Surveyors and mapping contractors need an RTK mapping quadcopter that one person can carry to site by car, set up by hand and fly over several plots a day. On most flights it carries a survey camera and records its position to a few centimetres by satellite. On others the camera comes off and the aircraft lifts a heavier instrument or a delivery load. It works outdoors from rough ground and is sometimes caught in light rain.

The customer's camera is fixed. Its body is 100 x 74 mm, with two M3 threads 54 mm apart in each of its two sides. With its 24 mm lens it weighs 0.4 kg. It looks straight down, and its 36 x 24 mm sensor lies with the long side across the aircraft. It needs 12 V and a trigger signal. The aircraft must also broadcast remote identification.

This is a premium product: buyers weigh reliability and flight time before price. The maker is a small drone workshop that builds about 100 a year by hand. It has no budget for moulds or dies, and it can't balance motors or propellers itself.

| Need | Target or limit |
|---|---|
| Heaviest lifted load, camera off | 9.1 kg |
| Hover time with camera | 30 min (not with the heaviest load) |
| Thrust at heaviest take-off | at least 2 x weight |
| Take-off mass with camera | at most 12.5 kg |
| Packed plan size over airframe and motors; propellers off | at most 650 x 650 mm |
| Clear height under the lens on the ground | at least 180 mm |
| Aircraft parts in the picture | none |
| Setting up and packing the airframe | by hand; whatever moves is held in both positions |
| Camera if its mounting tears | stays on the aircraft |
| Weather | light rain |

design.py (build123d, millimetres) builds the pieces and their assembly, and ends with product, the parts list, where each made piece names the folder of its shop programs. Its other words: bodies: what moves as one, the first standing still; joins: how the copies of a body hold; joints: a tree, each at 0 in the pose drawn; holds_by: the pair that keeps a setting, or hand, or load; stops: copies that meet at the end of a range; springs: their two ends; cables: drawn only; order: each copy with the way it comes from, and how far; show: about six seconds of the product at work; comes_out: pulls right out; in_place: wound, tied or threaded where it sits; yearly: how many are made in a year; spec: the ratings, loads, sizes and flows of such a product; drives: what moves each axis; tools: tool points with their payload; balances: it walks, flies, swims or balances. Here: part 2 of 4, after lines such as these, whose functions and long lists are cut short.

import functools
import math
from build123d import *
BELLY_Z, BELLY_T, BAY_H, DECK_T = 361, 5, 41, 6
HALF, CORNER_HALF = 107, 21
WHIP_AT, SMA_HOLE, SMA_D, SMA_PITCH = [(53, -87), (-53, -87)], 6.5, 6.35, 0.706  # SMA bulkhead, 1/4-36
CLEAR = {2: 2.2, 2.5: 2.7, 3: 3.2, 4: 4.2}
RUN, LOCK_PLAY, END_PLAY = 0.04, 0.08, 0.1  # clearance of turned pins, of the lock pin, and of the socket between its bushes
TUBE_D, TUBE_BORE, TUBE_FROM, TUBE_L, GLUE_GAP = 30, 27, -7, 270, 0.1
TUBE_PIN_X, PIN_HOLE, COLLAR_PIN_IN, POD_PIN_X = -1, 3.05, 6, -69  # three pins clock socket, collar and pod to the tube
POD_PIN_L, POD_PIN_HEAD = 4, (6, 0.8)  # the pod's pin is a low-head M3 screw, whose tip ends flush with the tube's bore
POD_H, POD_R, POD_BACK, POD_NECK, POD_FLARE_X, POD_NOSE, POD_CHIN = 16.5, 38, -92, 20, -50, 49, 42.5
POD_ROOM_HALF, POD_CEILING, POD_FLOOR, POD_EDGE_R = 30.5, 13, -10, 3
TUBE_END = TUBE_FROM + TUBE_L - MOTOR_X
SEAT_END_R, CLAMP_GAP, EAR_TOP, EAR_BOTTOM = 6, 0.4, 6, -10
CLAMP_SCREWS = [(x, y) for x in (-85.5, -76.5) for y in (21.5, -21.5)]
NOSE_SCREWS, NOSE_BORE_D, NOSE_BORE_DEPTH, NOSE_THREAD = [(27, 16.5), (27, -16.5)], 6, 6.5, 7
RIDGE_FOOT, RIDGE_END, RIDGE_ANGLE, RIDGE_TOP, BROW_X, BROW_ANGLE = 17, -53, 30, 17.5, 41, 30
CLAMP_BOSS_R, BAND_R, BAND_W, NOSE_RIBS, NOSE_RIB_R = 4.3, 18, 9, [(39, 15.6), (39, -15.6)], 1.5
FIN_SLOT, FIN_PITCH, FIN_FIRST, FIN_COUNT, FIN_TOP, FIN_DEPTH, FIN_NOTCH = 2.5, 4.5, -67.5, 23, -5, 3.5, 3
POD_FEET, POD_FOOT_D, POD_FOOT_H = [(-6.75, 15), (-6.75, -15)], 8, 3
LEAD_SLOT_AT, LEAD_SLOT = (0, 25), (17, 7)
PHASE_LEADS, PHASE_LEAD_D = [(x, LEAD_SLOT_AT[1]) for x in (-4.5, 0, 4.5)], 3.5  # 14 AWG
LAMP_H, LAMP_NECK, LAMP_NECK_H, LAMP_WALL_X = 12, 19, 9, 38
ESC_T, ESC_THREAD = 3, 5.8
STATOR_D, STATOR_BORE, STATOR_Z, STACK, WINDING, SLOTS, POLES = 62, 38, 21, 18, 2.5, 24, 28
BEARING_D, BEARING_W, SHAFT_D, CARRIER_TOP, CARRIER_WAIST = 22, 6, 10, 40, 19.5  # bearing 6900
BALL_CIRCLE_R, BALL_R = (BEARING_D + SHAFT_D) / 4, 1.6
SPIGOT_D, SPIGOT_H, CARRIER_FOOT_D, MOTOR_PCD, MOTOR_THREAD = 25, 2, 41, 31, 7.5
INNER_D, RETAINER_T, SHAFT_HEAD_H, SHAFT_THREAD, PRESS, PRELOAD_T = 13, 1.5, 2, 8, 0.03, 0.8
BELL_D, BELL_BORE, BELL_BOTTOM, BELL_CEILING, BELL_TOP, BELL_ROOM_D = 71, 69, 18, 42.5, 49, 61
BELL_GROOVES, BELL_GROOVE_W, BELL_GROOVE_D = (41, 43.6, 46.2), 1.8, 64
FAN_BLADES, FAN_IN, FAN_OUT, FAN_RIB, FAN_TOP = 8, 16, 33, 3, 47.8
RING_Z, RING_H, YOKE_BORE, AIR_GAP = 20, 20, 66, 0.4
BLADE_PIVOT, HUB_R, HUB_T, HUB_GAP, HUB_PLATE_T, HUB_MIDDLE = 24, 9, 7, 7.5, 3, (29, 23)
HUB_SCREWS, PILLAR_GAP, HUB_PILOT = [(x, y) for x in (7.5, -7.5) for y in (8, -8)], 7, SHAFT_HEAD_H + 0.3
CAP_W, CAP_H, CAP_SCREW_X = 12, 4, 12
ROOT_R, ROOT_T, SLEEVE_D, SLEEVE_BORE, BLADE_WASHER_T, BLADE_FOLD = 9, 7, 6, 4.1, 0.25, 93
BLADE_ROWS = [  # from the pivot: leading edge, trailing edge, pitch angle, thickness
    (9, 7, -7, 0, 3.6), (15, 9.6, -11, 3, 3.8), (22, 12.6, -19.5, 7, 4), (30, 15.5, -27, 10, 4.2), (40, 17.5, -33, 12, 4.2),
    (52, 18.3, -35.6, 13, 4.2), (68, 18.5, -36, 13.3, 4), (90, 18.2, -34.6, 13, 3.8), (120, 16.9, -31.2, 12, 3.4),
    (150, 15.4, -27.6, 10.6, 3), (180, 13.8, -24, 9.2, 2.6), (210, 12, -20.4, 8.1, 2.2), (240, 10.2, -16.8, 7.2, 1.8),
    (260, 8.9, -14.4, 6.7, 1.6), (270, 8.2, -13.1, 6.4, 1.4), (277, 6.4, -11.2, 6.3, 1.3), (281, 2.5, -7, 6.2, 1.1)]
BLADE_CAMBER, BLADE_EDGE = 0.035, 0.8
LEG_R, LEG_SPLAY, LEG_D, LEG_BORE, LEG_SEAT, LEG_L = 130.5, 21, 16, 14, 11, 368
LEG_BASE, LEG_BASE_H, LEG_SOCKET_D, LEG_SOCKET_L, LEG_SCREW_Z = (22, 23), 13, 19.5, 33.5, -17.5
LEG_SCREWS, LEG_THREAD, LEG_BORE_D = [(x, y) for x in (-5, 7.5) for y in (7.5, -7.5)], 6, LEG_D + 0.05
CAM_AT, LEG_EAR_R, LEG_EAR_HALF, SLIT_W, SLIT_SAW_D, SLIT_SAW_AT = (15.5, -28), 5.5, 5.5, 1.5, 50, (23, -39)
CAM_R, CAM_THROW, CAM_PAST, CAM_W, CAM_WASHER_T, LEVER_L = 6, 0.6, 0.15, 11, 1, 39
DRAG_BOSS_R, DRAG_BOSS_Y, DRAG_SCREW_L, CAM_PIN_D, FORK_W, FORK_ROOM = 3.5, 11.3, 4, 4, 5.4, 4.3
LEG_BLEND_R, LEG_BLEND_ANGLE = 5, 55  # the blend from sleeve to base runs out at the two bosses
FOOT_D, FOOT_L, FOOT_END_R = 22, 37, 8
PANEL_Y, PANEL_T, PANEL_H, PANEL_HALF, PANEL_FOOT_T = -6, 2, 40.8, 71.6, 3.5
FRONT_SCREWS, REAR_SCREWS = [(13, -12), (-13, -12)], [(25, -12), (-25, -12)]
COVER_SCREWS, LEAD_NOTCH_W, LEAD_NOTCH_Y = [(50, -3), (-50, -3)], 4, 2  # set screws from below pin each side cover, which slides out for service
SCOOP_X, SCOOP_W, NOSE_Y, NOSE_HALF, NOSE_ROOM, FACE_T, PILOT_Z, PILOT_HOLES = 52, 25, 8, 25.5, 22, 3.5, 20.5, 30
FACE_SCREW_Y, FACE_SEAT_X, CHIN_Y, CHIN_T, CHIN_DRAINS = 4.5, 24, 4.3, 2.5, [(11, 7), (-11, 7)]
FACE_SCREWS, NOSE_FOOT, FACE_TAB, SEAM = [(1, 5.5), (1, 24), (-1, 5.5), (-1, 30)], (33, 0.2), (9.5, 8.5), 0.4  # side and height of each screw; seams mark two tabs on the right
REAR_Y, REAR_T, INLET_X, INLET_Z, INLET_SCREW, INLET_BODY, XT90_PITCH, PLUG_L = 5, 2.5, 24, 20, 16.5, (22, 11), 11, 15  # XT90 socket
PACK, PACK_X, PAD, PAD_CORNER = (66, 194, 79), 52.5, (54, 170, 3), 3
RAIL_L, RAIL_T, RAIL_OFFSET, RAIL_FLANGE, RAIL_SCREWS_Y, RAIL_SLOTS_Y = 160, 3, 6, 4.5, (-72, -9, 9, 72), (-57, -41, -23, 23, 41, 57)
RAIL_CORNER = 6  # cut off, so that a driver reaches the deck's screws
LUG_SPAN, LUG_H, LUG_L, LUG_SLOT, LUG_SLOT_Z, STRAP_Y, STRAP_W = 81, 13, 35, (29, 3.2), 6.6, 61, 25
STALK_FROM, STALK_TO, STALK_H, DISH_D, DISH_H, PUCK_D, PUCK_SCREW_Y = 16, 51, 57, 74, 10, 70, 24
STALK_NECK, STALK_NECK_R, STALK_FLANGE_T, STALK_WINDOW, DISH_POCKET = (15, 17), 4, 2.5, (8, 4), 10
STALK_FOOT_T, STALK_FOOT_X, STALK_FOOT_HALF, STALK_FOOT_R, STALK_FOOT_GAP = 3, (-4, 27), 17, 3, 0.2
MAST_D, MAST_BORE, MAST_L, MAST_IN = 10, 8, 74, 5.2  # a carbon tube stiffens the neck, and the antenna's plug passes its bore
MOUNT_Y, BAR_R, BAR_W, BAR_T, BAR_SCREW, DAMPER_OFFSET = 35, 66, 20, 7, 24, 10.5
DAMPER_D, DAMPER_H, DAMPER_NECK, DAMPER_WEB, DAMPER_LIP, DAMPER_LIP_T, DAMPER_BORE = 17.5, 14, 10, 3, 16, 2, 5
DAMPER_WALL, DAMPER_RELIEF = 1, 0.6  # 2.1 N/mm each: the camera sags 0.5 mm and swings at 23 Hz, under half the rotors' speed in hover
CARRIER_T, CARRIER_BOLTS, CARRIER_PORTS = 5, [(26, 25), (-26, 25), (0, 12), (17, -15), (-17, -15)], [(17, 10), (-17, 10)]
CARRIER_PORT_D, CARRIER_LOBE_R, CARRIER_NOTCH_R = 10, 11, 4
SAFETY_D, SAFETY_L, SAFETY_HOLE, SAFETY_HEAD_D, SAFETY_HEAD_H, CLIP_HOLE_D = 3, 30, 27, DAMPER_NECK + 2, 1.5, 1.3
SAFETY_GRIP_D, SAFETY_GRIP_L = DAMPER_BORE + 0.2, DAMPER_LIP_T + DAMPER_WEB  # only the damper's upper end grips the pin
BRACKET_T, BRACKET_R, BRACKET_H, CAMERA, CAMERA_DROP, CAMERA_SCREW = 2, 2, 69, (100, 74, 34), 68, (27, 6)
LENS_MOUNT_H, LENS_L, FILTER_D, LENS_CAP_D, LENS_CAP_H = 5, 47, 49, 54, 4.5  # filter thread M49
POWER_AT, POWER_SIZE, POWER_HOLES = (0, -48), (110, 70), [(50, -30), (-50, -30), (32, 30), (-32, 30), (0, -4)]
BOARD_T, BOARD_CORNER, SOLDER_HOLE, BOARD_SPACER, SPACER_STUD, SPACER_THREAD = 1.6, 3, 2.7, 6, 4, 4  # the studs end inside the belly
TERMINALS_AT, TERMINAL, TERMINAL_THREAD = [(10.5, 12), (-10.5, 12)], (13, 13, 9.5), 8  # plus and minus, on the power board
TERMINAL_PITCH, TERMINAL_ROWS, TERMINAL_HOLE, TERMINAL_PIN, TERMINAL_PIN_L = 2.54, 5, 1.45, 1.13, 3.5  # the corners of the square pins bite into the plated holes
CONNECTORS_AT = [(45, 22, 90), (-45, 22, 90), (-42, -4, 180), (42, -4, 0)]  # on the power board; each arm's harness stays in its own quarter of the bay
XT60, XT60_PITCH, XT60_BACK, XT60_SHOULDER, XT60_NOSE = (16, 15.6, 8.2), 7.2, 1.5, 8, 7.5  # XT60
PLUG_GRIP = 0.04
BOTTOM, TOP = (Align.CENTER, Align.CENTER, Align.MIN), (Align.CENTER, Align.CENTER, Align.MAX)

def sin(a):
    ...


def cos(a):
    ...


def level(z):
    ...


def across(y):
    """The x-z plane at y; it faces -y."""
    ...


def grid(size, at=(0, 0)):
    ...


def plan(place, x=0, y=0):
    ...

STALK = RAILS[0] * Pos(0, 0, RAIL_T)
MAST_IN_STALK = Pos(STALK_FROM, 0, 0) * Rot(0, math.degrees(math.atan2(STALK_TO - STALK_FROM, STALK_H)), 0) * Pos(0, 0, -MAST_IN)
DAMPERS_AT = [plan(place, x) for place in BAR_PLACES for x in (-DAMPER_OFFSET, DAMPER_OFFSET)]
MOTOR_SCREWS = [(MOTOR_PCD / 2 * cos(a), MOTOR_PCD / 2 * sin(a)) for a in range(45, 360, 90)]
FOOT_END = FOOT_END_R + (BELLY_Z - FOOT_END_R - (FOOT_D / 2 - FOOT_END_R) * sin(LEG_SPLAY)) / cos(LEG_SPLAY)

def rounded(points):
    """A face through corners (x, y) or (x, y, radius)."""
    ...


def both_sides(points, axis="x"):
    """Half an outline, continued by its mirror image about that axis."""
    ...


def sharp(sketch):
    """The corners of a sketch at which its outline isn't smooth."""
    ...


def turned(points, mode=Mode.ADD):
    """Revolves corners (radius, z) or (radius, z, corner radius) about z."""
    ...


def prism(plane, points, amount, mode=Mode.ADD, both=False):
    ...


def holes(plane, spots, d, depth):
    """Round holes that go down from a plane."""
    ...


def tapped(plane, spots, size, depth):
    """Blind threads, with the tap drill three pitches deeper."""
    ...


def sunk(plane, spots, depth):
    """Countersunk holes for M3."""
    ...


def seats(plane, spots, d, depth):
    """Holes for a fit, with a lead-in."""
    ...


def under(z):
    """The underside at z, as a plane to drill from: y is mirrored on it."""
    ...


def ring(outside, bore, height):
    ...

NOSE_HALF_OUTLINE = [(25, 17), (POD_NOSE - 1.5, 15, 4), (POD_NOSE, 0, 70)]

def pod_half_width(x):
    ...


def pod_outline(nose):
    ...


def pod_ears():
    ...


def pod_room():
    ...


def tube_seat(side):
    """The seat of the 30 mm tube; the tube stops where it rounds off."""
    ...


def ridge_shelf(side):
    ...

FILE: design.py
def make_pod_top():
    rise = POD_H - EAR_TOP
    spread = rise * sin(RIDGE_ANGLE) / cos(RIDGE_ANGLE)
    with BuildPart() as part:
        extrude(pod_outline(NOSE_HALF_OUTLINE), POD_H)
        for side in (1, -1):
            y = side * RIDGE_FOOT
            extrude(level(EAR_TOP) * ridge_shelf(side), rise, mode=Mode.SUBTRACT)
            prism(Plane.YZ.offset(RIDGE_END), [(y, EAR_TOP), (y + spread, POD_H), (y - spread, POD_H)], POD_BACK - RIDGE_END, Mode.SUBTRACT)
            with Locations((RIDGE_END, y, EAR_TOP)):
                Cone(0, spread, rise, align=BOTTOM, mode=Mode.SUBTRACT)
        prism(Plane.YZ.offset(POD_BACK), both_sides([(RIDGE_FOOT - spread, POD_H), (RIDGE_FOOT - spread - 1, RIDGE_TOP)], "y"), RIDGE_END - POD_BACK)
        extrude(pod_ears(), EAR_TOP)
        with Locations(*NOSE_RIBS):
            Cylinder(NOSE_RIB_R, POD_H, align=BOTTOM)
        prism(Plane.XZ, [(BROW_X, POD_H), (BROW_X + 12, POD_H), (BROW_X + 12, POD_H - 12 * sin(BROW_ANGLE) / cos(BROW_ANGLE))], POD_R, Mode.SUBTRACT, both=True)
        tube_seat(-1)
        extrude(pod_room(), POD_CEILING, mode=Mode.SUBTRACT)
        with Locations((TUBE_END, 0)):
            Box(50, 60, CLAMP_GAP, align=(Align.MAX, Align.CENTER, Align.MIN), mode=Mode.SUBTRACT)
        with BuildSketch(level(POD_H)):
            Circle(SPIGOT_D / 2)
            with Locations(LEAD_SLOT_AT):
                SlotOverall(*LEAD_SLOT)
        extrude(amount=POD_CEILING - POD_H, mode=Mode.SUBTRACT)
        holes(level(POD_H), MOTOR_SCREWS + CLAMP_SCREWS, CLEAR[3], POD_H)
        holes(level(RIDGE_TOP), [(POD_PIN_X, 0)], 3, POD_PIN_L)
        tapped(under(0), NOSE_SCREWS, 3, NOSE_THREAD)
    return part.part


FINS_X = [FIN_FIRST + i * FIN_PITCH for i in range(FIN_COUNT)]


def fin_notch(x):
    """Where the middle of a notch's round end lies in the pod's side."""
    return pod_half_width(x) - FIN_NOTCH + FIN_SLOT / 2


def fin_groove(x):
    """Where a groove stops across the bottom: it leaves the tube's seat and the feet whole."""
    return None if not TUBE_END + 9 < x < NOSE_SCREWS[0][0] - 6 else POD_FEET[0][1] + POD_FOOT_D - 1 if abs(x - POD_FEET[0][0]) < FIN_PITCH else 0


def tray_outline():
    return pod_outline([NOSE_HALF_OUTLINE[0], (POD_CHIN, 15.45, 3.5)])


def make_pod_bottom():
    with BuildPart() as part:
        extrude(tray_outline(), -POD_H)
        fillet(part.edges().group_by(Axis.Z)[0], POD_EDGE_R)
        extrude(pod_ears(), EAR_BOTTOM)
        with BuildSketch(Plane.YZ.offset(POD_BACK + 1)):
            Circle(BAND_R)
            Rectangle(2 * BAND_R, BAND_R, align=(Align.CENTER, Align.MIN), mode=Mode.SUBTRACT)
        extrude(amount=BAND_W)
        with Locations(*NOSE_RIBS):
            Cylinder(NOSE_RIB_R, POD_H - POD_EDGE_R, align=TOP)
        with Locations(level(-POD_H)), Locations(*POD_FEET):
            Cylinder(POD_FOOT_D / 2, POD_FOOT_H, align=TOP)
        for stop, top in ((fin_notch, FIN_TOP), (fin_groove, FIN_DEPTH - POD_H)):
            with BuildSketch(level(top)):
                for x in FINS_X:
                    for side in (1, -1) if stop(x) is not None else ():
                        SlotCenterPoint((x, side * (stop(x) + 12)), (x, side * stop(x)), FIN_SLOT) if stop(x) else SlotCenterPoint((x, 0), (x, side * 45), FIN_SLOT)
            extrude(amount=-POD_H - top, mode=Mode.SUBTRACT)
        tube_seat(1)
        extrude(pod_room(), POD_FLOOR, mode=Mode.SUBTRACT)
        with Locations((LAMP_WALL_X + 2, 0)):
            Box(10, LAMP_NECK, LAMP_NECK_H, align=TOP, mode=Mode.SUBTRACT)
        holes(level(0), CLAMP_SCREWS, 3, -EAR_BOTTOM)
        holes(level(0), NOSE_SCREWS, CLEAR[3], POD_H)
        holes(under(-POD_H), NOSE_SCREWS, NOSE_BORE_D, NOSE_BORE_DEPTH)
        tapped(level(POD_FLOOR), POD_FEET, 3, ESC_THREAD)
    return part.part


LENS_BACK, LENS_TOP = POD_CHIN + 0.15, -0.1


def lamp_room():
    """Open to the top and to the back."""
    half, front = LAMP_NECK / 2 - 1.7, POD_NOSE - 2.4
    with BuildPart() as part:
        extrude(level(LENS_TOP) * rounded(both_sides([(LAMP_WALL_X - 8, half), (front, half, 1)])), 1.5 - LAMP_NECK_H, taper=1)
        extrude(level(LENS_TOP) * rounded(both_sides([(LENS_BACK + 1.6, 12.5, 0.8), (front - 0.1, 12.5, 0.8)])), 2 - LAMP_H, taper=1)
    return part.part


def make_lamp_lens():
    """Its neck and flange are shut in between the halves of the pod."""
    neck, flange = LAMP_NECK / 2 - 0.1, [LAMP_WALL_X - 2.6, LAMP_WALL_X - 1]
    with BuildPart() as part:
        extrude(level(LENS_TOP) * rounded(both_sides([(LENS_BACK, 15.1), (POD_NOSE - 1.7, 14.8, 3.5), (POD_NOSE - 0.2, 0, 70)])), -LAMP_H - LENS_TOP, taper=1)
        extrude(level(LENS_TOP) * rounded(both_sides([(flange[0], neck + 1.1), (flange[1], neck + 1.1), (flange[1], neck), (LENS_BACK + 1, neck)])), -LAMP_NECK_H - LENS_TOP, taper=1)
        add(lamp_room(), mode=Mode.SUBTRACT)
        facets = [(POD_NOSE - 0.2 - abs(y) / 10, y) for y in (-10, -6, -2, 2, 6, 10)] + [(POD_CHIN + 2, 15), (POD_CHIN + 2, -15)]
        holes(level(0), facets, 0.9, LAMP_H)
    return part.part


def make_lamp():
    with BuildPart() as part:
        Box(1.6, LAMP_NECK - 3.8, LAMP_NECK_H - 2.5)
        with Locations((1.6, 0)), GridLocations(0, 5, 1, 3):
            Box(1.6, 3.5, 3.5)
    return part.part


def make_lead_seal():
    """It closes the pod round the three phase leads."""
    with BuildPart() as part:
        for over, z, height in ((0.8, POD_CEILING, POD_H - POD_CEILING), (2, POD_H, 0.8)):
            with BuildSketch(level(z)), Locations(LEAD_SLOT_AT):
                SlotOverall(LEAD_SLOT[0] + over, LEAD_SLOT[1] + over)
            extrude(amount=height)
        holes(level(POD_H + 1), PHASE_LEADS, PHASE_LEAD_D, POD_H)
    return part.part


def make_speed_controller():
    """Potted on its heat spreader: six transistors, two capacitors, the processor and the terminals."""
    with BuildPart() as part:
        prism(level(0), both_sides([(-32, 14, 3), (-13, 29, 14), (18.5, 29, 11)]), ESC_T)
        with Locations((8, -11, ESC_T)), GridLocations(11, 9, 2, 3):
            Box(9, 7, 2.3, align=BOTTOM)
        with Locations((9, 10, ESC_T)):
            Box(9, 9, 1.5, align=BOTTOM)
        with Locations((-16, 0, ESC_T + 4.5)), GridLocations(0, 10.4, 1, 2):
            Cylinder(5, 17, rotation=(0, 90, 0))
        with Locations((-29, 0, ESC_T)):
            Box(5, 18, 9.5, align=BOTTOM)
        with Locations((0, -LEAD_SLOT_AT[1] - 1.5, ESC_T)):
            Box(16, 4, 8, align=BOTTOM)
        holes(level(ESC_T), POD_FEET, CLEAR[3], ESC_T)
    return part.part


# ---------------------------------------------------------------- motor

UPPER_BEARING_Z = CARRIER_TOP - BEARING_W
SHAFT_END = POD_H
RING_TOP, BELL_SCREWS = RING_Z + RING_H, [(y, x) for x, y in HUB_SCREWS]
POST_R, SPIGOT_R, SEAT_R, SPIGOT_END = (STATOR_BORE - RUN) / 2, (SPIGOT_D - RUN) / 2, (BEARING_D - 0.01) / 2, POD_H - SPIGOT_H
CARRIER_FOOT = [(SPIGOT_R - 0.3, SPIGOT_END), (SPIGOT_R, SPIGOT_END + 0.3), (SPIGOT_R, POD_H), (CARRIER_FOOT_D / 2, POD_H)]
CARRIER_POST = [(POST_R - 0.5, CARRIER_TOP), (POST_R, CARRIER_TOP - 0.5), (POST_R, STATOR_Z), (CARRIER_FOOT_D / 2, STATOR_Z)]
UPPER_SEAT = [(SEAT_R + 0.3, CARRIER_TOP), (SEAT_R, CARRIER_TOP - 0.3), (SEAT_R, UPPER_BEARING_Z), (CARRIER_WAIST / 2, UPPER_BEARING_Z)]
LOWER_SEAT = [(SEAT_R + 0.3, SPIGOT_END), (SEAT_R, SPIGOT_END + 0.3), (SEAT_R, POD_H + BEARING_W), (CARRIER_WAIST / 2, POD_H + BEARING_W)]


def make_stator_carrier():
    with BuildPart() as part:
        turned([*CARRIER_FOOT, *CARRIER_POST[::-1], *UPPER_SEAT, *LOWER_SEAT[::-1]])
        tapped(under(POD_H), MOTOR_SCREWS, 3, MOTOR_THREAD)
    return part.part


def make_stator():
    with BuildPart() as part:
        with BuildSketch(level(STATOR_Z)):
            Circle(STATOR_D / 2)
            with PolarLocations(STATOR_D / 2 - 3.5, SLOTS, 180 / SLOTS):
                Rectangle(10, 1.6, mode=Mode.SUBTRACT)
            Circle(STATOR_BORE / 2, mode=Mode.SUBTRACT)
        extrude(amount=STACK)
        with Locations(level(STATOR_Z + STACK / 2)), PolarLocations(25.7, SLOTS):
            Box(6.4, 4.2, STACK + 2 * WINDING)
    return part.part


def make_magnet_ring():
    with BuildPart() as part:
        with BuildSketch(level(RING_Z)):
            Circle((BELL_BORE - 0.06) / 2)
            Circle(YOKE_BORE / 2, mode=Mode.SUBTRACT)
            with PolarLocations(STATOR_D / 2 + AIR_GAP + 1, POLES):
                Rectangle(2, 5.8)
        extrude(amount=RING_H)
    return part.part


def fan_pocket():
    half, rib = 180 / FAN_BLADES, FAN_RIB / 2
    with BuildSketch() as sketch:
        apex = rib / sin(half)
        add(rounded([(apex, 0), (apex + 40 * cos(half), -40 * sin(half)), (apex + 40 * cos(half), 40 * sin(half))]))
        Circle(FAN_OUT, mode=Mode.INTERSECT)
        Circle(FAN_IN, mode=Mode.SUBTRACT)
        fillet(sketch.vertices(), 3.2)
    return sketch.sketch


def bell_room():
    with BuildSketch() as sketch:
        Circle(BELL_ROOM_D / 2)
        Circle(INNER_D / 2, mode=Mode.SUBTRACT)
    return sketch.sketch


def make_bell():
    """The pockets under its top break into the grooves, and pump air through the windings."""
    r = BELL_D / 2
    with BuildPart() as part:
        turned([(SHAFT_D / 2, RING_TOP), (BELL_BORE / 2, RING_TOP), (BELL_BORE / 2, BELL_BOTTOM + 0.3), (BELL_BORE / 2 + 0.3, BELL_BOTTOM), (r, BELL_BOTTOM), (r, BELL_TOP), (SHAFT_D / 2, BELL_TOP)])
        extrude(level(RING_TOP) * bell_room(), BELL_CEILING - RING_TOP, mode=Mode.SUBTRACT)
        holes(under(CARRIER_TOP), [(0, 0)], INNER_D + 1, PRELOAD_T)
        for z in BELL_GROOVES:
            turned([(BELL_GROOVE_D / 2, z), (r, z), (r, z + BELL_GROOVE_W), (BELL_GROOVE_D / 2, z + BELL_GROOVE_W)], Mode.SUBTRACT)
        with BuildSketch(level(FAN_TOP)), PolarLocations(0, FAN_BLADES):
            add(fan_pocket())
        extrude(amount=RING_TOP - FAN_TOP, mode=Mode.SUBTRACT)
        holes(level(BELL_TOP), BELL_SCREWS, 3, BELL_TOP - BELL_CEILING)
    return part.part


SHAFT_PROFILE = [(SHAFT_D / 2 - 0.4, SHAFT_END), (SHAFT_D / 2, SHAFT_END + 0.4), (SHAFT_D / 2, CARRIER_TOP + PRELOAD_T), ((SHAFT_D + PRESS) / 2, CARRIER_TOP + PRELOAD_T), ((SHAFT_D + PRESS) / 2, BELL_TOP),
                 ((INNER_D - RUN) / 2, BELL_TOP), ((INNER_D - RUN) / 2, BELL_TOP + SHAFT_HEAD_H)]


def make_rotor_shaft():
    """Its head takes the thrust from the bell and centres the hub."""
    with BuildPart() as part:
        turned([(0, SHAFT_END), *SHAFT_PROFILE, (0, BELL_TOP + SHAFT_HEAD_H)])
        tapped(under(SHAFT_END), [(0, 0)], 4, SHAFT_THREAD)
    return part.part


def make_wave_washer():
    """It lies on the upper bearing's inner ring, which slides on the shaft, and preloads both bearings with 40 N."""
    return ring(INNER_D, SHAFT_D + 0.2, PRELOAD_T)


def make_retainer():
    return ring(INNER_D, CLEAR[4], RETAINER_T)


def make_bearing_outer():
    with BuildPart() as part:
        add(ring(BEARING_D, 14.4, BEARING_W))
        with Locations(level(BEARING_W / 2)):
            Torus(BALL_CIRCLE_R, BALL_R + 0.02, mode=Mode.SUBTRACT)
    return part.part


def make_bearing_inner():
    with BuildPart() as part:
        add(ring(13.8, SHAFT_D, BEARING_W))
        with Locations(level(BEARING_W / 2)):
            Torus(BALL_CIRCLE_R, BALL_R)
    return part.part


# ---------------------------------------------------------------- propeller

PIVOT_SPOTS = [(BLADE_PIVOT, 0), (-BLADE_PIVOT, 0)]
CAP_SCREWS = [(CAP_SCREW_X, 0), (-CAP_SCREW_X, 0)]


def hub_outline():
    x, y = HUB_MIDDLE[0] / 2, HUB_MIDDLE[1] / 2
    return rounded(both_sides(both_sides([(BLADE_PIVOT + HUB_R, HUB_R, HUB_R), (x + 3.5, HUB_R, 3.2), (x, y, 2)], "y")))


def make_hub():
    with BuildPart() as part:
        extrude(hub_outline(), HUB_T)
        holes(level(HUB_T), HUB_SCREWS, CLEAR[3], HUB_T)
        holes(level(HUB_T), PIVOT_SPOTS, 4, HUB_T)
        seats(under(0), [(0, 0)], INNER_D, HUB_PILOT)
    return part.part


def make_hub_plate():
    """Its pillars stop the blades when they are folded."""
    width = (HUB_MIDDLE[0] - PILLAR_GAP) / 2
    with BuildPart() as part:
        extrude(level(HUB_GAP) * hub_outline(), HUB_PLATE_T)
        with BuildSketch(), GridLocations(width + PILLAR_GAP, 0, 2, 1):
            RectangleRounded(width, HUB_MIDDLE[1], 2)
        extrude(amount=HUB_GAP)
        top = level(HUB_GAP + HUB_PLATE_T)
        holes(top, HUB_SCREWS, CLEAR[3], HUB_GAP + HUB_PLATE_T)
        holes(top, PIVOT_SPOTS, CLEAR[4], HUB_PLATE_T)
        holes(top, CAP_SCREWS, 3, HUB_GAP + HUB_PLATE_T)
    return part.part


def make_hub_cap():
    with BuildPart() as part:
        with BuildSketch():
            SlotCenterToCenter(2 * BLADE_PIVOT, CAP_W)
        extrude(amount=CAP_H)
        chamfer(part.edges().group_by(Axis.Z)[-1], 0.6)
        with BuildSketch(level(CAP_H)), GridLocations(2 * BLADE_PIVOT - 4, 0, 2, 1):
            SlotOverall(11, 7)
        extrude(amount=-0.5, mode=Mode.SUBTRACT)
        turned([(2.5, CAP_H - 0.5), (4, CAP_H - 0.5), (4, CAP_H), (2.5, CAP_H)], Mode.SUBTRACT)
        holes(level(CAP_H), HUB_SCREWS, 6.4, CAP_H)
        holes(level(CAP_H), CAP_SCREWS, 3.3, CAP_H)
        holes(under(0), PIVOT_SPOTS, 8.2, 2.4)
    return part.part


def make_blade_sleeve():
    return ring(SLEEVE_D, SLEEVE_BORE, HUB_GAP)


def camber_point(row, c):
    """The middle of a blade's section, at the share c of its chord; it runs on in the same curve beyond the edges."""
    x, lead, trail, angle, _ = row
    y = lead + (trail - lead) * c
    return Vector(x, y, y * sin(angle) / cos(angle) + 4 * BLADE_CAMBER * (lead - trail) * c * (1 - c) * min(angle / 6, 1))

def airfoil(row):
    def skin(c, side):
        half = row[4] / 2 * 2.6 * math.sqrt(c) * (1 - c) + BLADE_EDGE / 2 * c ** 0.5 * c
        return camber_point(row, c) + Vector(0, 0, side * half)
    shares = (1, 0.8, 0.6, 0.4, 0.22, 0.09, 0.02)
    points = [skin(c, 1) for c in shares] + [skin(0, 0)] + [skin(c, -1) for c in reversed(shares)]
    steps = [-(c ** 0.7) for c in shares] + [0] + [c ** 0.7 for c in reversed(shares)]
    return Wire([Edge.make_spline(points, parameters=steps), Edge.make_line(points[-1], points[0])])


def shank_section(x, half, thick, z=0):
    lean, top, bottom = thick / 2 * sin(1), z + thick / 2, z - thick / 2
    return Wire.make_polygon([(x, half, z), (x, half - lean, top), (x, lean - half, top), (x, -half, z), (x, lean - half, bottom), (x, half - lean, bottom)])


@functools.cache
def make_blade_ccw():
    """Its solid eye takes 2 kN at 6,000 rpm with 24 MPa."""
    lean = ROOT_T / 2 * sin(1)
    with BuildPart() as part:
        turned([(0, -ROOT_T / 2), (ROOT_R - lean, -ROOT_T / 2), (ROOT_R, 0), (ROOT_R - lean, ROOT_T / 2), (0, ROOT_T / 2)])
        split(bisect_by=Plane.YZ, keep=Keep.BOTTOM)
        add(Solid.make_loft([shank_section(0, ROOT_R, ROOT_T), shank_section(12, ROOT_R, ROOT_T), shank_section(36, 3, 2, 1.7)], ruled=True))
        add(Solid.make_loft([airfoil(row) for row in BLADE_ROWS]))
        holes(level(ROOT_T), [(0, 0)], SLEEVE_D + 0.2, 2 * ROOT_T)
    return part.part


def make_blade_cw():
    with BuildPart() as part:
        add(make_blade_ccw())
        mirror(about=Plane.XZ, mode=Mode.REPLACE)
    return part.part


# ---------------------------------------------------------------- leg

LEG_BLEND_AT = (LEG_SOCKET_D / 2 + LEG_BLEND_R + 0.05, -LEG_BASE_H)


def make_leg_socket():
    """Built along its leg; the face against the belly is slanted. The cam's bolt passes through both ears, and its lock nut sets the grip."""
    belly = Plane(Rot(0, LEG_SPLAY, 0))
    x, z = CAM_AT
    with BuildPart() as part:
        with BuildSketch(level(-LEG_BASE_H)):
            RectangleRounded(*LEG_BASE, 3)
        extrude(amount=LEG_BASE_H + 6)
        split(bisect_by=belly, keep=Keep.BOTTOM)
        with Locations(level(-LEG_BASE_H)):
            Cylinder(LEG_SOCKET_D / 2, LEG_SOCKET_L - LEG_BASE_H, align=TOP)
        prism(Plane.XZ, [(0, z + LEG_EAR_R), (x + LEG_EAR_R, z + LEG_EAR_R, LEG_EAR_R), (x + LEG_EAR_R, z - LEG_EAR_R, LEG_EAR_R), (0, z - LEG_EAR_R)], LEG_EAR_HALF, both=True)
        with BuildSketch(level(-LEG_BASE_H)) as bosses:
            Circle(LEG_SOCKET_D / 2)
            RectangleRounded(2 * DRAG_BOSS_R, 2 * DRAG_BOSS_Y, 0.5)
            fillet(sharp(bosses), 2.1)
        extrude(amount=LEG_SCREW_Z - DRAG_BOSS_R + LEG_BASE_H)
        for turn in (0, 180):
            with BuildSketch(Plane(Rot(0, 0, turn - LEG_BLEND_ANGLE) * Plane.XZ.location)), Locations(LEG_BLEND_AT):
                Circle(LEG_BLEND_R)
            revolve(axis=Axis.Z, revolution_arc=2 * LEG_BLEND_ANGLE, mode=Mode.SUBTRACT)
            with Locations(*[Rot(0, 0, turn + a) * Pos(LEG_BLEND_AT[0], 0, LEG_BLEND_AT[1]) for a in (LEG_BLEND_ANGLE, -LEG_BLEND_ANGLE)]):
                Sphere(LEG_BLEND_R, mode=Mode.SUBTRACT)
        seats(under(-LEG_SOCKET_L), [(0, 0)], LEG_BORE_D, LEG_SOCKET_L - LEG_SEAT)
        holes(across(-LEG_D), [CAM_AT], CLEAR[4], 2 * LEG_D)
        holes(across(-LEG_D), [(0, LEG_SCREW_Z)], 3, 2 * LEG_D)
        holes(across(-SLIT_W / 2), [SLIT_SAW_AT], SLIT_SAW_D, SLIT_W)
        tapped(belly, LEG_SCREWS, 3, LEG_THREAD)
    return part.part


def lever_face():
    """The lever seen from its flat side: x across it, y along it."""
    return rounded(both_sides([(CAM_W / 2, 8), (CAM_W / 2, -7, 10), (4.5, -14, 20), (6.6, -29, 20), (6, -LEVER_L, 5.5)], "y"))


def lever_forks():
    """The slot for the bolt and the deeper room for its eye, each with the height of its floor."""
    return [(rounded(both_sides([(FORK_W / 2, -9), (FORK_W / 2, end, 1.5)], "y")), floor) for end, floor in ((10, -2.02), (FORK_ROOM, -FORK_ROOM))]


def make_cam_lever():
    """The cam goes just past its centre before the floor of the fork meets the bolt."""
    with BuildPart() as part:
        with BuildSketch(Plane.YZ):
            with Locations((CAM_THROW, CAM_PAST)):
                Circle(CAM_R)
            add(rounded([(-5, -1), (-3.5, -14, 30), (-2.5, -28, 30), (0.5, -LEVER_L, 1), (3, -LEVER_L, 1), (1.5, -27, 30), (1.5, -9, 8), (5, -3)]))
        extrude(amount=CAM_W, both=True)
        extrude(Plane.XZ * lever_face(), 10, both=True, mode=Mode.INTERSECT)
        for fork, floor in lever_forks():
            extrude(level(floor) * fork, 2 * CAM_R, mode=Mode.SUBTRACT)
        holes(Plane.YZ.offset(CAM_W), [(0, 0)], CAM_PIN_D - PRESS, 2 * CAM_W)
    return part.part


EYE_BOLT_L = 25


def make_eye_bolt():
    with BuildPart() as part:
        Cylinder(4, 5, rotation=(0, 90, 0))
        Cylinder(2, EYE_BOLT_L, align=BOTTOM)
        Cylinder(2.03, 5, rotation=(0, 90, 0), mode=Mode.SUBTRACT)
    return part.part


def make_leg():
    return ring(LEG_D, LEG_BORE, LEG_L)


def make_foot():
    r, floor = FOOT_D / 2, FOOT_END - LEG_SEAT - LEG_L
    grooves = [p for z in (13, 30) for p in ((r, z - 1, 1), (r - 1, z), (r, z + 1, 1))]
    with BuildPart() as part:
        turned([(0, 0), (r, 0, FOOT_END_R), *grooves, (r, FOOT_L, 1.5), (LEG_D / 2 - 0.1, FOOT_L), (LEG_D / 2 - 0.1, floor), (0, floor)])
    return part.part


# ---------------------------------------------------------------- panels

def panel_wall():
    """The wall that fills one side of the bay; its ends are mitred to the hinge blocks."""
    prism(level(0), both_sides([(PANEL_HALF, PANEL_Y), (PANEL_HALF - PANEL_T, PANEL_Y - PANEL_T)], "y"), PANEL_H)


def swelling(rows, mode=Mode.ADD, x=0):
    """A swelling of a panel through rows (y, half width, bottom, top, corner radius)."""
    loft([across(y) * rounded([(x - half, z0, r), (x + half, z0, r), (x + half, z1, r), (x - half, z1, r)]) for y, half, z0, z1, r in rows], ruled=True, mode=mode)


def panel_feet(spots, width):
    with BuildSketch() as feet, Locations(*[(x, y + 0.5) for x, y in spots]):
        RectangleRounded(width, 9.6, 2)
    extrude(feet.sketch, PANEL_FOOT_T)
    holes(level(PANEL_FOOT_T), spots, 3.3, PANEL_FOOT_T)


def chin(gap):
    """The faceplate's tongue under the nose."""
    return both_sides([(NOSE_HALF - 2 + 2 * gap, NOSE_Y + gap), (NOSE_HALF - 2 - NOSE_Y + CHIN_Y, CHIN_Y - gap)], "y")


def face_screw(side, z, x=FACE_SEAT_X):
    return Pos(side * x, FACE_SCREW_Y, z) * Rot(0, 90 * side, 0)


def make_front_panel():
    """Two scoops open downward and let air into the bay."""
    with BuildPart() as part:
        panel_wall()
        prism(level(0), both_sides([(36, PANEL_Y), NOSE_FOOT, (NOSE_HALF, NOSE_Y)], "y"), PANEL_H)
        prism(level(-BELLY_T), both_sides([NOSE_FOOT, (NOSE_HALF, NOSE_Y)], "y"), BELLY_T)
        for x in (SCOOP_X, -SCOOP_X):
            swelling([(PANEL_Y, 18.5, 0, 36, 1), (-2, 16.5, 0, 33, 3)], x=x)
            swelling([(-2, SCOOP_W / 2, 2, 27, 2), (5, SCOOP_W / 2 - 0.5, 2, 16, 2)], x=x)
            prism(Plane.YZ.offset(x), [(-9, 6), (-0.5, 6), (-0.5, 1), (3.5, 1), (3.5, 15), (-2, 23.5), (-9, 23.5)], SCOOP_W / 2 - 2.2, Mode.SUBTRACT, both=True)
        prism(Plane.YZ, [(-9, 3), (1.7, 3), (1.7, -2.5), (9, -2.5), (9, 38.5), (-9, 38.5)], NOSE_ROOM, Mode.SUBTRACT, both=True)
        prism(level(-BELLY_T), chin(0.2), CHIN_T, Mode.SUBTRACT)
        holes(level(0), [(0, CHIN_Y)], 3, BELLY_T)
        panel_feet(FRONT_SCREWS, 10)
        for side, z in FACE_SCREWS:
            holes(face_screw(side, z, NOSE_FOOT[0]), [(0, 0)], 2.5, NOSE_FOOT[0] - NOSE_ROOM)
            holes(face_screw(side, z, NOSE_FOOT[0]), [(0, 0)], 4.8, NOSE_FOOT[0] - FACE_SEAT_X)
        along = Vector(NOSE_FOOT) - Vector(NOSE_HALF, NOSE_Y)
        with BuildSketch(Plane((NOSE_HALF, NOSE_Y, 0), along, along.cross(Vector(0, 0, 1)))), Locations(*[(0, z) for side, z in FACE_SCREWS if side > 0]):
            Rectangle(2 * (FACE_TAB[0] + SEAM), FACE_TAB[1] + 2 * SEAM)
            Rectangle(2 * FACE_TAB[0], FACE_TAB[1], mode=Mode.SUBTRACT)
        extrude(amount=SEAM, both=True, mode=Mode.SUBTRACT)
    return part.part


def make_faceplate():
    with BuildPart() as part:
        front = NOSE_Y + FACE_T
        swelling([(NOSE_Y, NOSE_HALF, -BELLY_T, PANEL_H, 2), (front, NOSE_HALF - 3.4, 0.7 - BELLY_T, PANEL_H - 0.7, 4)])
        prism(level(-BELLY_T), chin(0), CHIN_T - 0.2)
        holes(level(CHIN_T - BELLY_T), [(0, CHIN_Y)], 3, CHIN_T)
        holes(level(CHIN_T - BELLY_T), CHIN_DRAINS, 2.5, CHIN_T)
        with Locations(across(front)), Locations((0, PILOT_Z)):
            Cone(9.3, 11.3, 2.5, align=TOP)
            with Locations((0, 9.5)):
                Box(5, 5, 2.5, align=TOP)
        with BuildSketch(across(NOSE_Y)), Locations((0, PILOT_Z)):
            Circle(8.1)
            with Locations((0, 8.5)):
                Rectangle(2.6, 4.6)
        extrude(amount=-8, mode=Mode.SUBTRACT)
        with Locations((0, NOSE_Y - 3.5, 20)), GridLocations(2 * NOSE_ROOM - 4.8, 0, 2, 1):
            Box(4.4, 7, 33.6)
        for side, z in FACE_SCREWS:
            holes(face_screw(side, z, NOSE_ROOM), [(0, 0)], 1.7, NOSE_ROOM)
        spots = grid((PILOT_HOLES, PILOT_HOLES), (0, PILOT_Z))
        holes(across(NOSE_Y), spots, 2.3, FACE_T)
        holes(across(front - 2), spots, 4.4, 2)
    return part.part


def make_pilot_camera():
    with BuildPart() as part:
        with BuildSketch():
            RectangleRounded(34, 34, 2)
        extrude(amount=-12)
        turned([(0, 0), (7.5, 0), (7.5, 6), (6.5, 6), (4.5, 4.5), (3, 5.3), (0, 5.6)])
        holes(level(0), grid((PILOT_HOLES, PILOT_HOLES)), 2, 6)
    return part.part


def make_rear_panel():
    with BuildPart() as part:
        panel_wall()
        swelling([(PANEL_Y, 70, 0, 39, 2), (0, 69, 0, 36, 3), (REAR_Y, 65.5, 9, 30, 3)])
        swelling([(PANEL_Y - PANEL_T, 67, 3, 36, 2), (-1, 66.5, 3, 33.5, 2), (REAR_Y - REAR_T, 64, 10, 29, 2)], Mode.SUBTRACT)
        panel_feet(REAR_SCREWS, 10)
        face = Plane((0, REAR_Y, 0), (-1, 0, 0), (0, 1, 0))
        with BuildSketch(face), Locations((INLET_X, INLET_Z), (-INLET_X, INLET_Z)):
            RectangleRounded(INLET_BODY[0] + 0.4, INLET_BODY[1] + 0.4, 2)
        extrude(amount=-REAR_T, mode=Mode.SUBTRACT)
        sunk(face, [(i * INLET_X + j * INLET_SCREW, INLET_Z) for i in (1, -1) for j in (1, -1)], REAR_T)
    return part.part


def make_side_cover():
    with BuildPart() as part:
        panel_wall()
        swelling([(PANEL_Y, 71, 0, PANEL_H, 1), (1, 71, 0, PANEL_H, 4), (4.5, 68, 1.5, PANEL_H - 1.5, 6), (6, 63, 5, PANEL_H - 5, 6)])
        swelling([(PANEL_Y - PANEL_T, 67, 2, PANEL_H - 2, 3), (0.5, 68, 2, PANEL_H - 2, 3), (3, 66, 3.2, PANEL_H - 3.2, 5), (4.2, 62, 6, PANEL_H - 6, 5)], Mode.SUBTRACT)
        with Locations((0, -8, PANEL_H)):
            Box(62, 8, 3, align=TOP, mode=Mode.SUBTRACT)
        with BuildSketch(level(PANEL_H)):  # it slides on past the antenna's lead, and drains below it
            SlotCenterPoint((0, PANEL_Y), (0, LEAD_NOTCH_Y), LEAD_NOTCH_W)
        extrude(amount=-6, mode=Mode.SUBTRACT)
        holes(level(3), [(0, LEAD_NOTCH_Y)], 2, 3)
        holes(level(3), COVER_SCREWS, 3.3, 3)
    return part.part


def make_inlet():
    with BuildPart() as part:
        with BuildSketch():
            RectangleRounded(*INLET_BODY, 2)
        extrude(amount=-17)
        with BuildSketch(level(-REAR_T)):
            SlotOverall(2 * INLET_SCREW + 8, 14)
        extrude(amount=-4.5)
        with BuildSketch():
            RectangleRounded(20, 9, 1.5)
        extrude(amount=-11, mode=Mode.SUBTRACT)
        holes(level(-REAR_T), [(INLET_SCREW, 0), (-INLET_SCREW, 0)], 3, 4.5)
        holes(level(0), [(XT90_PITCH / 2, 0), (-XT90_PITCH / 2, 0)], 4.5, 17)
    return part.part


def make_inlet_contact():
    with BuildPart() as part:
        turned([(0, -21), (2.25, -21), (2.25, -1.5, 1), (1, -1.5), (1, -6), (0, -6)])
    return part.part


def make_pack_plug():
    with BuildPart() as part:
        with BuildSketch():
            RectangleRounded(20 + PLUG_GRIP, 9 + PLUG_GRIP, 1.5)
        extrude(amount=-10.5)
        with BuildSketch():
            RectangleRounded(*INLET_BODY, 3)
        extrude(amount=PLUG_L)
        with Locations((0, 0, 8)), GridLocations(0, INLET_BODY[1], 1, 2):
            Box(14, 1.2, 8, mode=Mode.SUBTRACT)
        holes(under(-10.5), [(XT90_PITCH / 2, 0), (-XT90_PITCH / 2, 0)], 4.5, 10)
    return part.part


# ---------------------------------------------------------------- packs and antennas

def make_strap_rail():
    lug_x = -RAIL_OFFSET - RAIL_T / 2
    with BuildPart() as part:
        prism(level(0), both_sides([(lug_x, RAIL_L / 2), (RAIL_FLANGE - RAIL_CORNER, RAIL_L / 2), (RAIL_FLANGE, RAIL_L / 2 - RAIL_CORNER)]), RAIL_T)
        with BuildSketch(Plane.YZ.offset(lug_x)):
            for y in (STRAP_Y, -STRAP_Y):
                add(rounded([(y - LUG_L / 2, 0), (y + LUG_L / 2, 0), (y + LUG_L / 2, LUG_H, 3), (y - LUG_L / 2, LUG_H, 3)]))
                with Locations((y, LUG_SLOT_Z)):
                    SlotOverall(*LUG_SLOT, mode=Mode.SUBTRACT)
        extrude(amount=RAIL_T)
        with BuildSketch(), Locations(*[(0, y) for y in RAIL_SLOTS_Y]):
            SlotOverall(13, 5, rotation=90)
        extrude(amount=RAIL_T, mode=Mode.SUBTRACT)
        holes(level(RAIL_T), [(0, y) for y in RAIL_SCREWS_Y], CLEAR[3], RAIL_T)
    return part.part


def make_pack_pad():
    with BuildPart() as part:
        with BuildSketch():
            RectangleRounded(*PAD[:2], PAD_CORNER)
        extrude(amount=PAD[2])
    return part.part


PACK_TOP = PAD[2] + PACK[2]


def make_pack():
    with BuildPart() as part:
        Box(*PACK, align=BOTTOM)
        fillet(part.edges(), 3)
        prism(level(PACK[2] - 22), both_sides([(PACK[0] / 2 - 4, 2 - PACK[1] / 2), (14, -PACK[1] / 2 - 9, 6)], "y"), 18)
    return part.part


def make_strap():
    """Hook-and-loop webbing with a buckle; each end goes through a lug and is laid back on itself."""
    lug, bar, side = LUG_SPAN / 2, LUG_SLOT_Z + LUG_SLOT[1] / 2, PACK[0] / 2
    with BuildPart() as part:
        with BuildSketch(Plane.XZ):
            add(rounded(both_sides([(side + 2.6, PACK_TOP + 2.5, 5), (lug - 0.4, 34), (lug + 3.1, 14), (lug + 3.1, bar - 1.6, 1), (lug - 3.1, bar - 1.6, 1), (lug - 3.1, 32), (side, PACK_TOP - 4), (side, PACK_TOP, 3)], "y")))
            for i in (1, -1):
                add(rounded([(i * x, z) for x, z in ((lug - 1.5, bar), (lug + 1.5, bar), (lug + 1.5, LUG_H + 1), (lug - 1.5, 28))]), mode=Mode.SUBTRACT)
        extrude(amount=STRAP_W / 2, both=True)
        prism(Plane.XZ, [(lug - 2, 29, 1.5), (lug + 3, 29, 2), (lug + 1.5, 48, 2), (lug - 3.5, 48, 1.5)], STRAP_W / 2 + 2.5, both=True)
    return part.part


STALK_EDGE_X, STALK_FOOT_LOW = HALF - plan(STALK)[0] + STALK_FOOT_GAP, STALK_FOOT_GAP - RAIL_T - DECK_T


def stalk_foot_outline(start):
    return both_sides([(start, STALK_FOOT_HALF, STALK_FOOT_R), (STALK_FOOT_X[1], STALK_FOOT_HALF, STALK_FOOT_R)])


def make_stalk_foot():
    """It is screwed down on the rail and stands with a step on the deck. The mast stops on a shoulder, and the lead goes on beside the deck's edge."""
    inner, outer = STALK_FOOT_X
    with BuildPart() as part:
        prism(level(STALK_FOOT_LOW), stalk_foot_outline(inner), STALK_FOOT_T - STALK_FOOT_LOW)
        for x, z in ((RAIL_FLANGE + STALK_FOOT_GAP, 0), (STALK_EDGE_X, -RAIL_T)):
            with Locations((x, 0, z)):
                Box(outer, 2 * STALK_FOOT_HALF, RAIL_T + DECK_T, align=(Align.MAX, Align.CENTER, Align.MAX), mode=Mode.SUBTRACT)
        holes(level(STALK_FOOT_T), [(0, y) for y in RAIL_SCREWS_Y[1:3]], CLEAR[3], STALK_FOOT_T)
        holes(Plane(MAST_IN_STALK).offset(MAST_L), [(0, 0)], MAST_D + GLUE_GAP, MAST_L)
        holes(Plane(MAST_IN_STALK), [(0, 0)], MAST_BORE, MAST_L)
    return part.part


def make_mast():
    return ring(MAST_D, MAST_BORE, MAST_L)


def make_stalk():
    """It is bonded over the mast through the window in its neck. Foot, mast and stalk swing at 148 Hz or more: above the rotors' 51 to 100 Hz, and the blades' 136 Hz at full load."""
    rim, slope = STALK_H + DISH_H, (STALK_TO - STALK_FROM) / STALK_H
    with BuildPart() as part:
        prism(level(STALK_FOOT_T), stalk_foot_outline(STALK_EDGE_X), STALK_FLANGE_T)
        for z in (STALK_FOOT_T + STALK_FLANGE_T, STALK_H + 1):
            with BuildSketch(level(z)), Locations((STALK_FROM + slope * z, 0)):
                RectangleRounded(*STALK_NECK, STALK_NECK_R)
        loft(ruled=True)
        dish = [(0, STALK_H), (12, STALK_H), (DISH_D / 2, rim - 5, 2), (DISH_D / 2, rim, 1), (20, rim), (12, STALK_H + 3), (0, STALK_H + 3)]
        revolve(Pos(STALK_TO, 0) * (Plane.XZ * rounded(dish)), Axis((STALK_TO, 0, 0), (0, 0, 1)))
        holes(Plane(MAST_IN_STALK).offset(MAST_L + DISH_H), [(0, 0)], MAST_D + 2 * GLUE_GAP, MAST_L + DISH_H)
        with BuildSketch(Plane(MAST_IN_STALK * Plane.XZ.location)), Locations((0, MAST_L - STALK_WINDOW[0])):
            SlotOverall(*STALK_WINDOW, rotation=90)
        extrude(amount=STALK_NECK[1] / 2, mode=Mode.SUBTRACT)
        spots = [(STALK_TO, PUCK_SCREW_Y), (STALK_TO, -PUCK_SCREW_Y)]
        holes(level(rim), spots, 2.8, DISH_H)
        holes(level(rim - 3), spots, 5.6, DISH_H)
        with BuildSketch(level(rim - 3)), Locations(spots[1]):
            RectangleRounded(DISH_POCKET, DISH_POCKET, 1)
        extrude(amount=-DISH_H, mode=Mode.SUBTRACT)
    return part.part


def make_puck():
    with BuildPart() as part:
        turned([(0, 0), (PUCK_D / 2, 0), (PUCK_D / 2, 1.3), (PUCK_D / 2 - SEAM, 1.5), (PUCK_D / 2, 1.7), (PUCK_D / 2, 6.5, 1), (18, 9.3), (17.5, 8.9), (17, 9.5), (0, 9.5)])
        with Locations((0, 0, 7)), GridLocations(58, 0, 2, 1):
            Box(6, 6, 3, align=BOTTOM, mode=Mode.SUBTRACT)
        holes(under(0), [(0, PUCK_SCREW_Y), (0, -PUCK_SCREW_Y)], 2.5, 6)
    return part.part


def make_bulkhead():
    with BuildPart() as part:
        with BuildSketch():
            RegularPolygon(4, 6, major_radius=False)
        extrude(amount=2)
        Cylinder(2, 8, align=BOTTOM)
        Cylinder(SMA_D / 2, 12, align=TOP)
    return part.part


def make_bulkhead_nut():
    with BuildPart() as part:
        with BuildSketch():
            RegularPolygon(4, 6, major_radius=False)
            Circle(SMA_D / 2, mode=Mode.SUBTRACT)
        extrude(amount=-2)
    return part.part


def make_whip():
    with BuildPart() as part:
        turned([(SMA_D / 2, 0), (6.3, 0), (6.3, -9.5), (5.6, -10), (6, -10.5), (6, -24.5), (4.6, -25), (4.9, -38), (4.9, -50, 8), (2.9, -56, 8), (2.7, -163, 2.5), (0, -163), (0, -5), (SMA_D / 2, -5)])
        with Locations(level(-4.5)), PolarLocations(6.6, 12):
            Cylinder(0.8, 9, mode=Mode.SUBTRACT)
    return part.part


# ---------------------------------------------------------------- camera mount

def make_damper_bar():
    spots = [(DAMPER_OFFSET, 0), (-DAMPER_OFFSET, 0)]
    with BuildPart() as part:
        with BuildSketch():
            SlotCenterToCenter(2 * BAR_SCREW - 3, BAR_W + 1)
        extrude(amount=-BAR_T)
        chamfer(part.edges().group_by(Axis.Z)[0], 1.5)
        holes(level(0), spots, DAMPER_LIP + 1, BAR_T - DAMPER_WEB)
        holes(level(0), spots, DAMPER_NECK, BAR_T)
        sunk(under(-BAR_T), [(BAR_SCREW, 0), (-BAR_SCREW, 0)], BAR_T)
    return part.part


def make_damper():
    """A thin-walled ball; its ends stand clear of bar and carrier, and flex."""
    neck, lip, r = DAMPER_NECK / 2, DAMPER_LIP / 2, DAMPER_D / 2
    end, wall = DAMPER_H / 2, DAMPER_WALL
    half = [(DAMPER_BORE / 2, end + DAMPER_WEB + DAMPER_LIP_T), (lip, end + DAMPER_WEB + DAMPER_LIP_T, 1), (lip, end + DAMPER_WEB), (neck, end + DAMPER_WEB), (neck, end), (neck + 0.5, end),
            (r - 1, end - DAMPER_RELIEF), (r - 0.5, 2.5), (r, 2.5)]
    with BuildPart() as part:
        turned(both_sides(half))
        turned(both_sides([(0, end - wall - 0.3), (r - 0.9 - wall, end - DAMPER_RELIEF - wall), (r - 0.5 - wall, 2.5)]), Mode.SUBTRACT)
    return part.part


def make_carrier():
    half = DAMPER_OFFSET + CARRIER_LOBE_R
    with BuildPart() as part:
        with BuildSketch() as outline:
            add(rounded([(*plan(Rot(0, 0, a), x, y), r) for a in (30, 150, 270) for x, y, r in ((BAR_R, -half, 0), (BAR_R, half, 0), (half * cos(60) / sin(60), half, 88))]))
            with Locations(*DAMPERS_AT):
                Circle(CARRIER_LOBE_R)
            fillet(sharp(outline), CARRIER_NOTCH_R)
        extrude(amount=CARRIER_T)
        with BuildSketch(), Locations(*[Rot(0, 0, a) * Pos(46, 0) for a in (30, 150, 270)]):
            SlotOverall(28, 13, rotation=90)
        extrude(amount=CARRIER_T, mode=Mode.SUBTRACT)
        holes(level(CARRIER_T), DAMPERS_AT, DAMPER_NECK, CARRIER_T)
        holes(level(CARRIER_T - DAMPER_WEB), DAMPERS_AT, DAMPER_LIP + 1, CARRIER_T)
        holes(level(CARRIER_T), CARRIER_BOLTS, CLEAR[3], CARRIER_T)
        holes(level(CARRIER_T), CARRIER_PORTS, CARRIER_PORT_D, CARRIER_T)
    return part.part


SAFETY_PROFILE = [(SAFETY_D / 2 - 0.5, -SAFETY_L), (SAFETY_D / 2, 0.5 - SAFETY_L), (SAFETY_D / 2, -SAFETY_GRIP_L - 1), (SAFETY_GRIP_D / 2, -SAFETY_GRIP_L), (SAFETY_GRIP_D / 2, 0),
                  (SAFETY_HEAD_D / 2, 0), (SAFETY_HEAD_D / 2, SAFETY_HEAD_H)]


def make_safety_pin():
    """It hangs through a damper, so that the camera can't fall if the rubber tears. The lower end clears it by 1 mm all round, and its clip by 2.4 mm."""
    with BuildPart() as part:
        turned([(0, -SAFETY_L), *SAFETY_PROFILE, (0, SAFETY_HEAD_H)])
        holes(Plane.YZ.offset(SAFETY_D), [(0, -SAFETY_HOLE)], CLIP_HOLE_D, 2 * SAFETY_D)
    return part.part


def make_r_clip():
    loop = rounded([(-7, 0), (18, 0, 4.3), (18, 8.8, 4.3), (9.5, 8.8, 4), (4.8, 1.2, 1.4), (0, 2.9, 1.4), (-3.4, 0.8, 1.4), (-7, 4)])
    with BuildPart() as part:
        with BuildSketch(Plane.YZ.offset(-7)):
            Circle(0.55)
        sweep(path=Wire(loop.edges().sort_by(Axis.X)[1:]))
    return part.part


BRACKET_HALF = CAMERA[0] / 2
BRACKET_SCREWS = [(y + 1, CAMERA_SCREW[1] - CAMERA_DROP) for y in (CAMERA_SCREW[0], -CAMERA_SCREW[0])]
BAYONET = [(21.8, 0), (21.8, 2), (23.05, 2), (23.05, 5)]  # E-mount, throat 46.1
BRACKET_W, BRACKET_CORNER, BRACKET_HOLE, BRACKET_PORT = 76, 4, 3.4, 4.5


def make_camera_bracket():
    x, t = BRACKET_HALF, BRACKET_T
    with BuildPart() as part:
        prism(Plane.XZ, both_sides([(x + t, 0, BRACKET_R + t), (x + t, -BRACKET_H), (x, -BRACKET_H), (x, -t, BRACKET_R)], "y"), BRACKET_W / 2, both=True)
        fillet(part.edges().filter_by(Axis.X).group_by(Axis.Z)[0], BRACKET_CORNER)
        holes(level(0), CARRIER_BOLTS, BRACKET_HOLE, t)
        holes(level(0), CARRIER_PORTS, BRACKET_PORT, t)
        holes(Plane.YZ.offset(x + t), BRACKET_SCREWS, BRACKET_HOLE, 2 * (x + t))
    return part.part


def make_camera():
    w, l, h = CAMERA
    with BuildPart() as part:
        Box(w, l, h, align=BOTTOM)
        fillet(part.edges(), 3)
        with Locations((-w / 2, 0, h - 7)):
            Box(48, l, 7, align=BOTTOM, mode=Mode.SUBTRACT)
        prism(level(h), [(-24, -30, 3), (32, -30, 3), (32, 6, 3), (-24, 6, 3)], 3.5)
        with Locations((-15, 24, h)):
            Box(10, 7, 6, align=BOTTOM)
        with Locations((20, 20, h)):
            Cylinder(8, 1.2, align=BOTTOM)
            with GridLocations(24, 16, 2, 2):
                Cylinder(2.5, 1, align=BOTTOM)
        with Locations((0, 22, h)):
            Cylinder(3.5, 0.6, align=BOTTOM)
        with Locations((15.5, l / 2 - 4, h)), GridLocations(21, 0, 2, 1):
            Box(14, 5, 1, align=TOP, mode=Mode.SUBTRACT)
            Box(7, 3.5, 2)
        with BuildSketch(level(19)):
            Rectangle(w + 1, l + 1)
            RectangleRounded(w - 0.5, l - 0.5, 2.75, mode=Mode.SUBTRACT)
        extrude(amount=0.3, mode=Mode.SUBTRACT)
        with BuildSketch(level(h)), Locations((41, 8)):
            RectangleRounded(10, 44, 1.5)
            RectangleRounded(9.4, 43.4, 1.2, mode=Mode.SUBTRACT)
        extrude(amount=-0.3, mode=Mode.SUBTRACT)
        prism(Plane.XZ, [(37, 1), (40, -6, 3), (48, -6, 3), (49, 1)], 20, both=True)
        Cylinder(31, LENS_MOUNT_H, align=TOP)
        turned([(0, -LENS_MOUNT_H), *[(r + 0.05, z - LENS_MOUNT_H) for r, z in BAYONET], (0, BAYONET[-1][1] - LENS_MOUNT_H)], Mode.SUBTRACT)
        for x in (w / 2, 5 - w / 2):
            holes(Plane.YZ.offset(x), [(y, CAMERA_SCREW[1]) for y in (CAMERA_SCREW[0], -CAMERA_SCREW[0])], 3, 5)
        holes(across(l / 2 - 4), grid((78, 10), (0, 10.5)), 2.5, 4)
        with BuildSketch(across(l / 2)), Locations((0, 10.5)), GridLocations(78, 0, 2, 1):
            SlotOverall(4.5, 3, rotation=90)
        extrude(amount=4, mode=Mode.SUBTRACT)
        holes(under(0), grid((78, 60)), 7, 0.3)
        holes(under(0), grid((78, 60)), 3, 2)
    return part.part


def make_lens():
    """The aperture ring has a tick for each third of a stop."""
    seam = [(32, -23.3), (31.7, -23.5), (32, -23.7)]
    with BuildPart() as part:
        turned([(0, BAYONET[-1][1]), *BAYONET[::-1], (30.5, 0), (30.5, -10), (32, -13), *seam, (32, -28), (33, -29), (33, 1 - LENS_L), (31, -LENS_L), (FILTER_D / 2, -LENS_L), (FILTER_D / 2, -43), (12, -42), (0, -42.8)])
        for z, height in ((-29, 3.5), (-35, 9)):
            with BuildSketch(level(z)):
                Polygon(*[((34 - i % 2 * 0.7) * cos(2.5 * i), (34 - i % 2 * 0.7) * sin(2.5 * i)) for i in range(144)], align=None)
                Circle(30, mode=Mode.SUBTRACT)
            extrude(amount=-height)
        with Locations((0, 0, -23.5)):
            with PolarLocations(32, 1, 90):
                Box(0.5, 0.6, 4, mode=Mode.SUBTRACT)
            with PolarLocations(32, 19, 76, -81, endpoint=True):
                Box(0.5, 0.4, 1.2, align=TOP, mode=Mode.SUBTRACT)
            with PolarLocations(32, 7, 76, -81, endpoint=True):
                Box(0.5, 0.6, 2, align=TOP, mode=Mode.SUBTRACT)
        with Locations((-32, 0, -18)):
            Cylinder(4.5, 3, rotation=(0, 90, 0))
    return part.part


def make_lens_cap():
    """Its two sprung jaws grip the filter thread; it comes off for flight."""
    r, spigot = LENS_CAP_D / 2, (FILTER_D + PLUG_GRIP) / 2
    with BuildPart() as part:
        turned([(0, -LENS_CAP_H), (r - 2.5, -LENS_CAP_H), (r, -2), (r, 0), (spigot, 0), (spigot, 2.5), (spigot - 0.5, 3), (spigot - 2, 3), (spigot - 2, 0), (0, 0)])
        with BuildSketch(level(-LENS_CAP_H)), GridLocations(0, 28, 1, 2):
            RectangleRounded(18, 9, 1.5)
        extrude(amount=3.3, mode=Mode.SUBTRACT)
        with BuildSketch(level(-LENS_CAP_H)), GridLocations(19, 44, 2, 2):
            Rectangle(0.8, 12)
        extrude(amount=2, mode=Mode.SUBTRACT)
    return part.part


# ---------------------------------------------------------------- electronics

def board(size, spots):
    with BuildPart() as part:
        with BuildSketch():
            RectangleRounded(*size, BOARD_CORNER)
            with Locations(*spots):
                Circle(CLEAR[3] / 2, mode=Mode.SUBTRACT)
        extrude(amount=BOARD_T)
    return part.part

CONNECTOR_PINS = [plan(Pos(x, y) * Rot(0, 0, a), 0, side * XT60_PITCH / 2) for x, y, a in CONNECTORS_AT for side in (-1, 1)]  # minus, then plus
TERMINAL_PINS = [plan(pin) for pin in GridLocations(TERMINAL_PITCH, TERMINAL_PITCH, TERMINAL_ROWS, TERMINAL_ROWS)]


def make_power_board():
    with BuildPart() as part:
        add(board(POWER_SIZE, POWER_HOLES))
        holes(level(BOARD_T), CONNECTOR_PINS, SOLDER_HOLE, BOARD_T)
        holes(level(BOARD_T), [plan(Pos(*at), *pin) for at in TERMINALS_AT for pin in TERMINAL_PINS], TERMINAL_HOLE, BOARD_T)
    return part.part
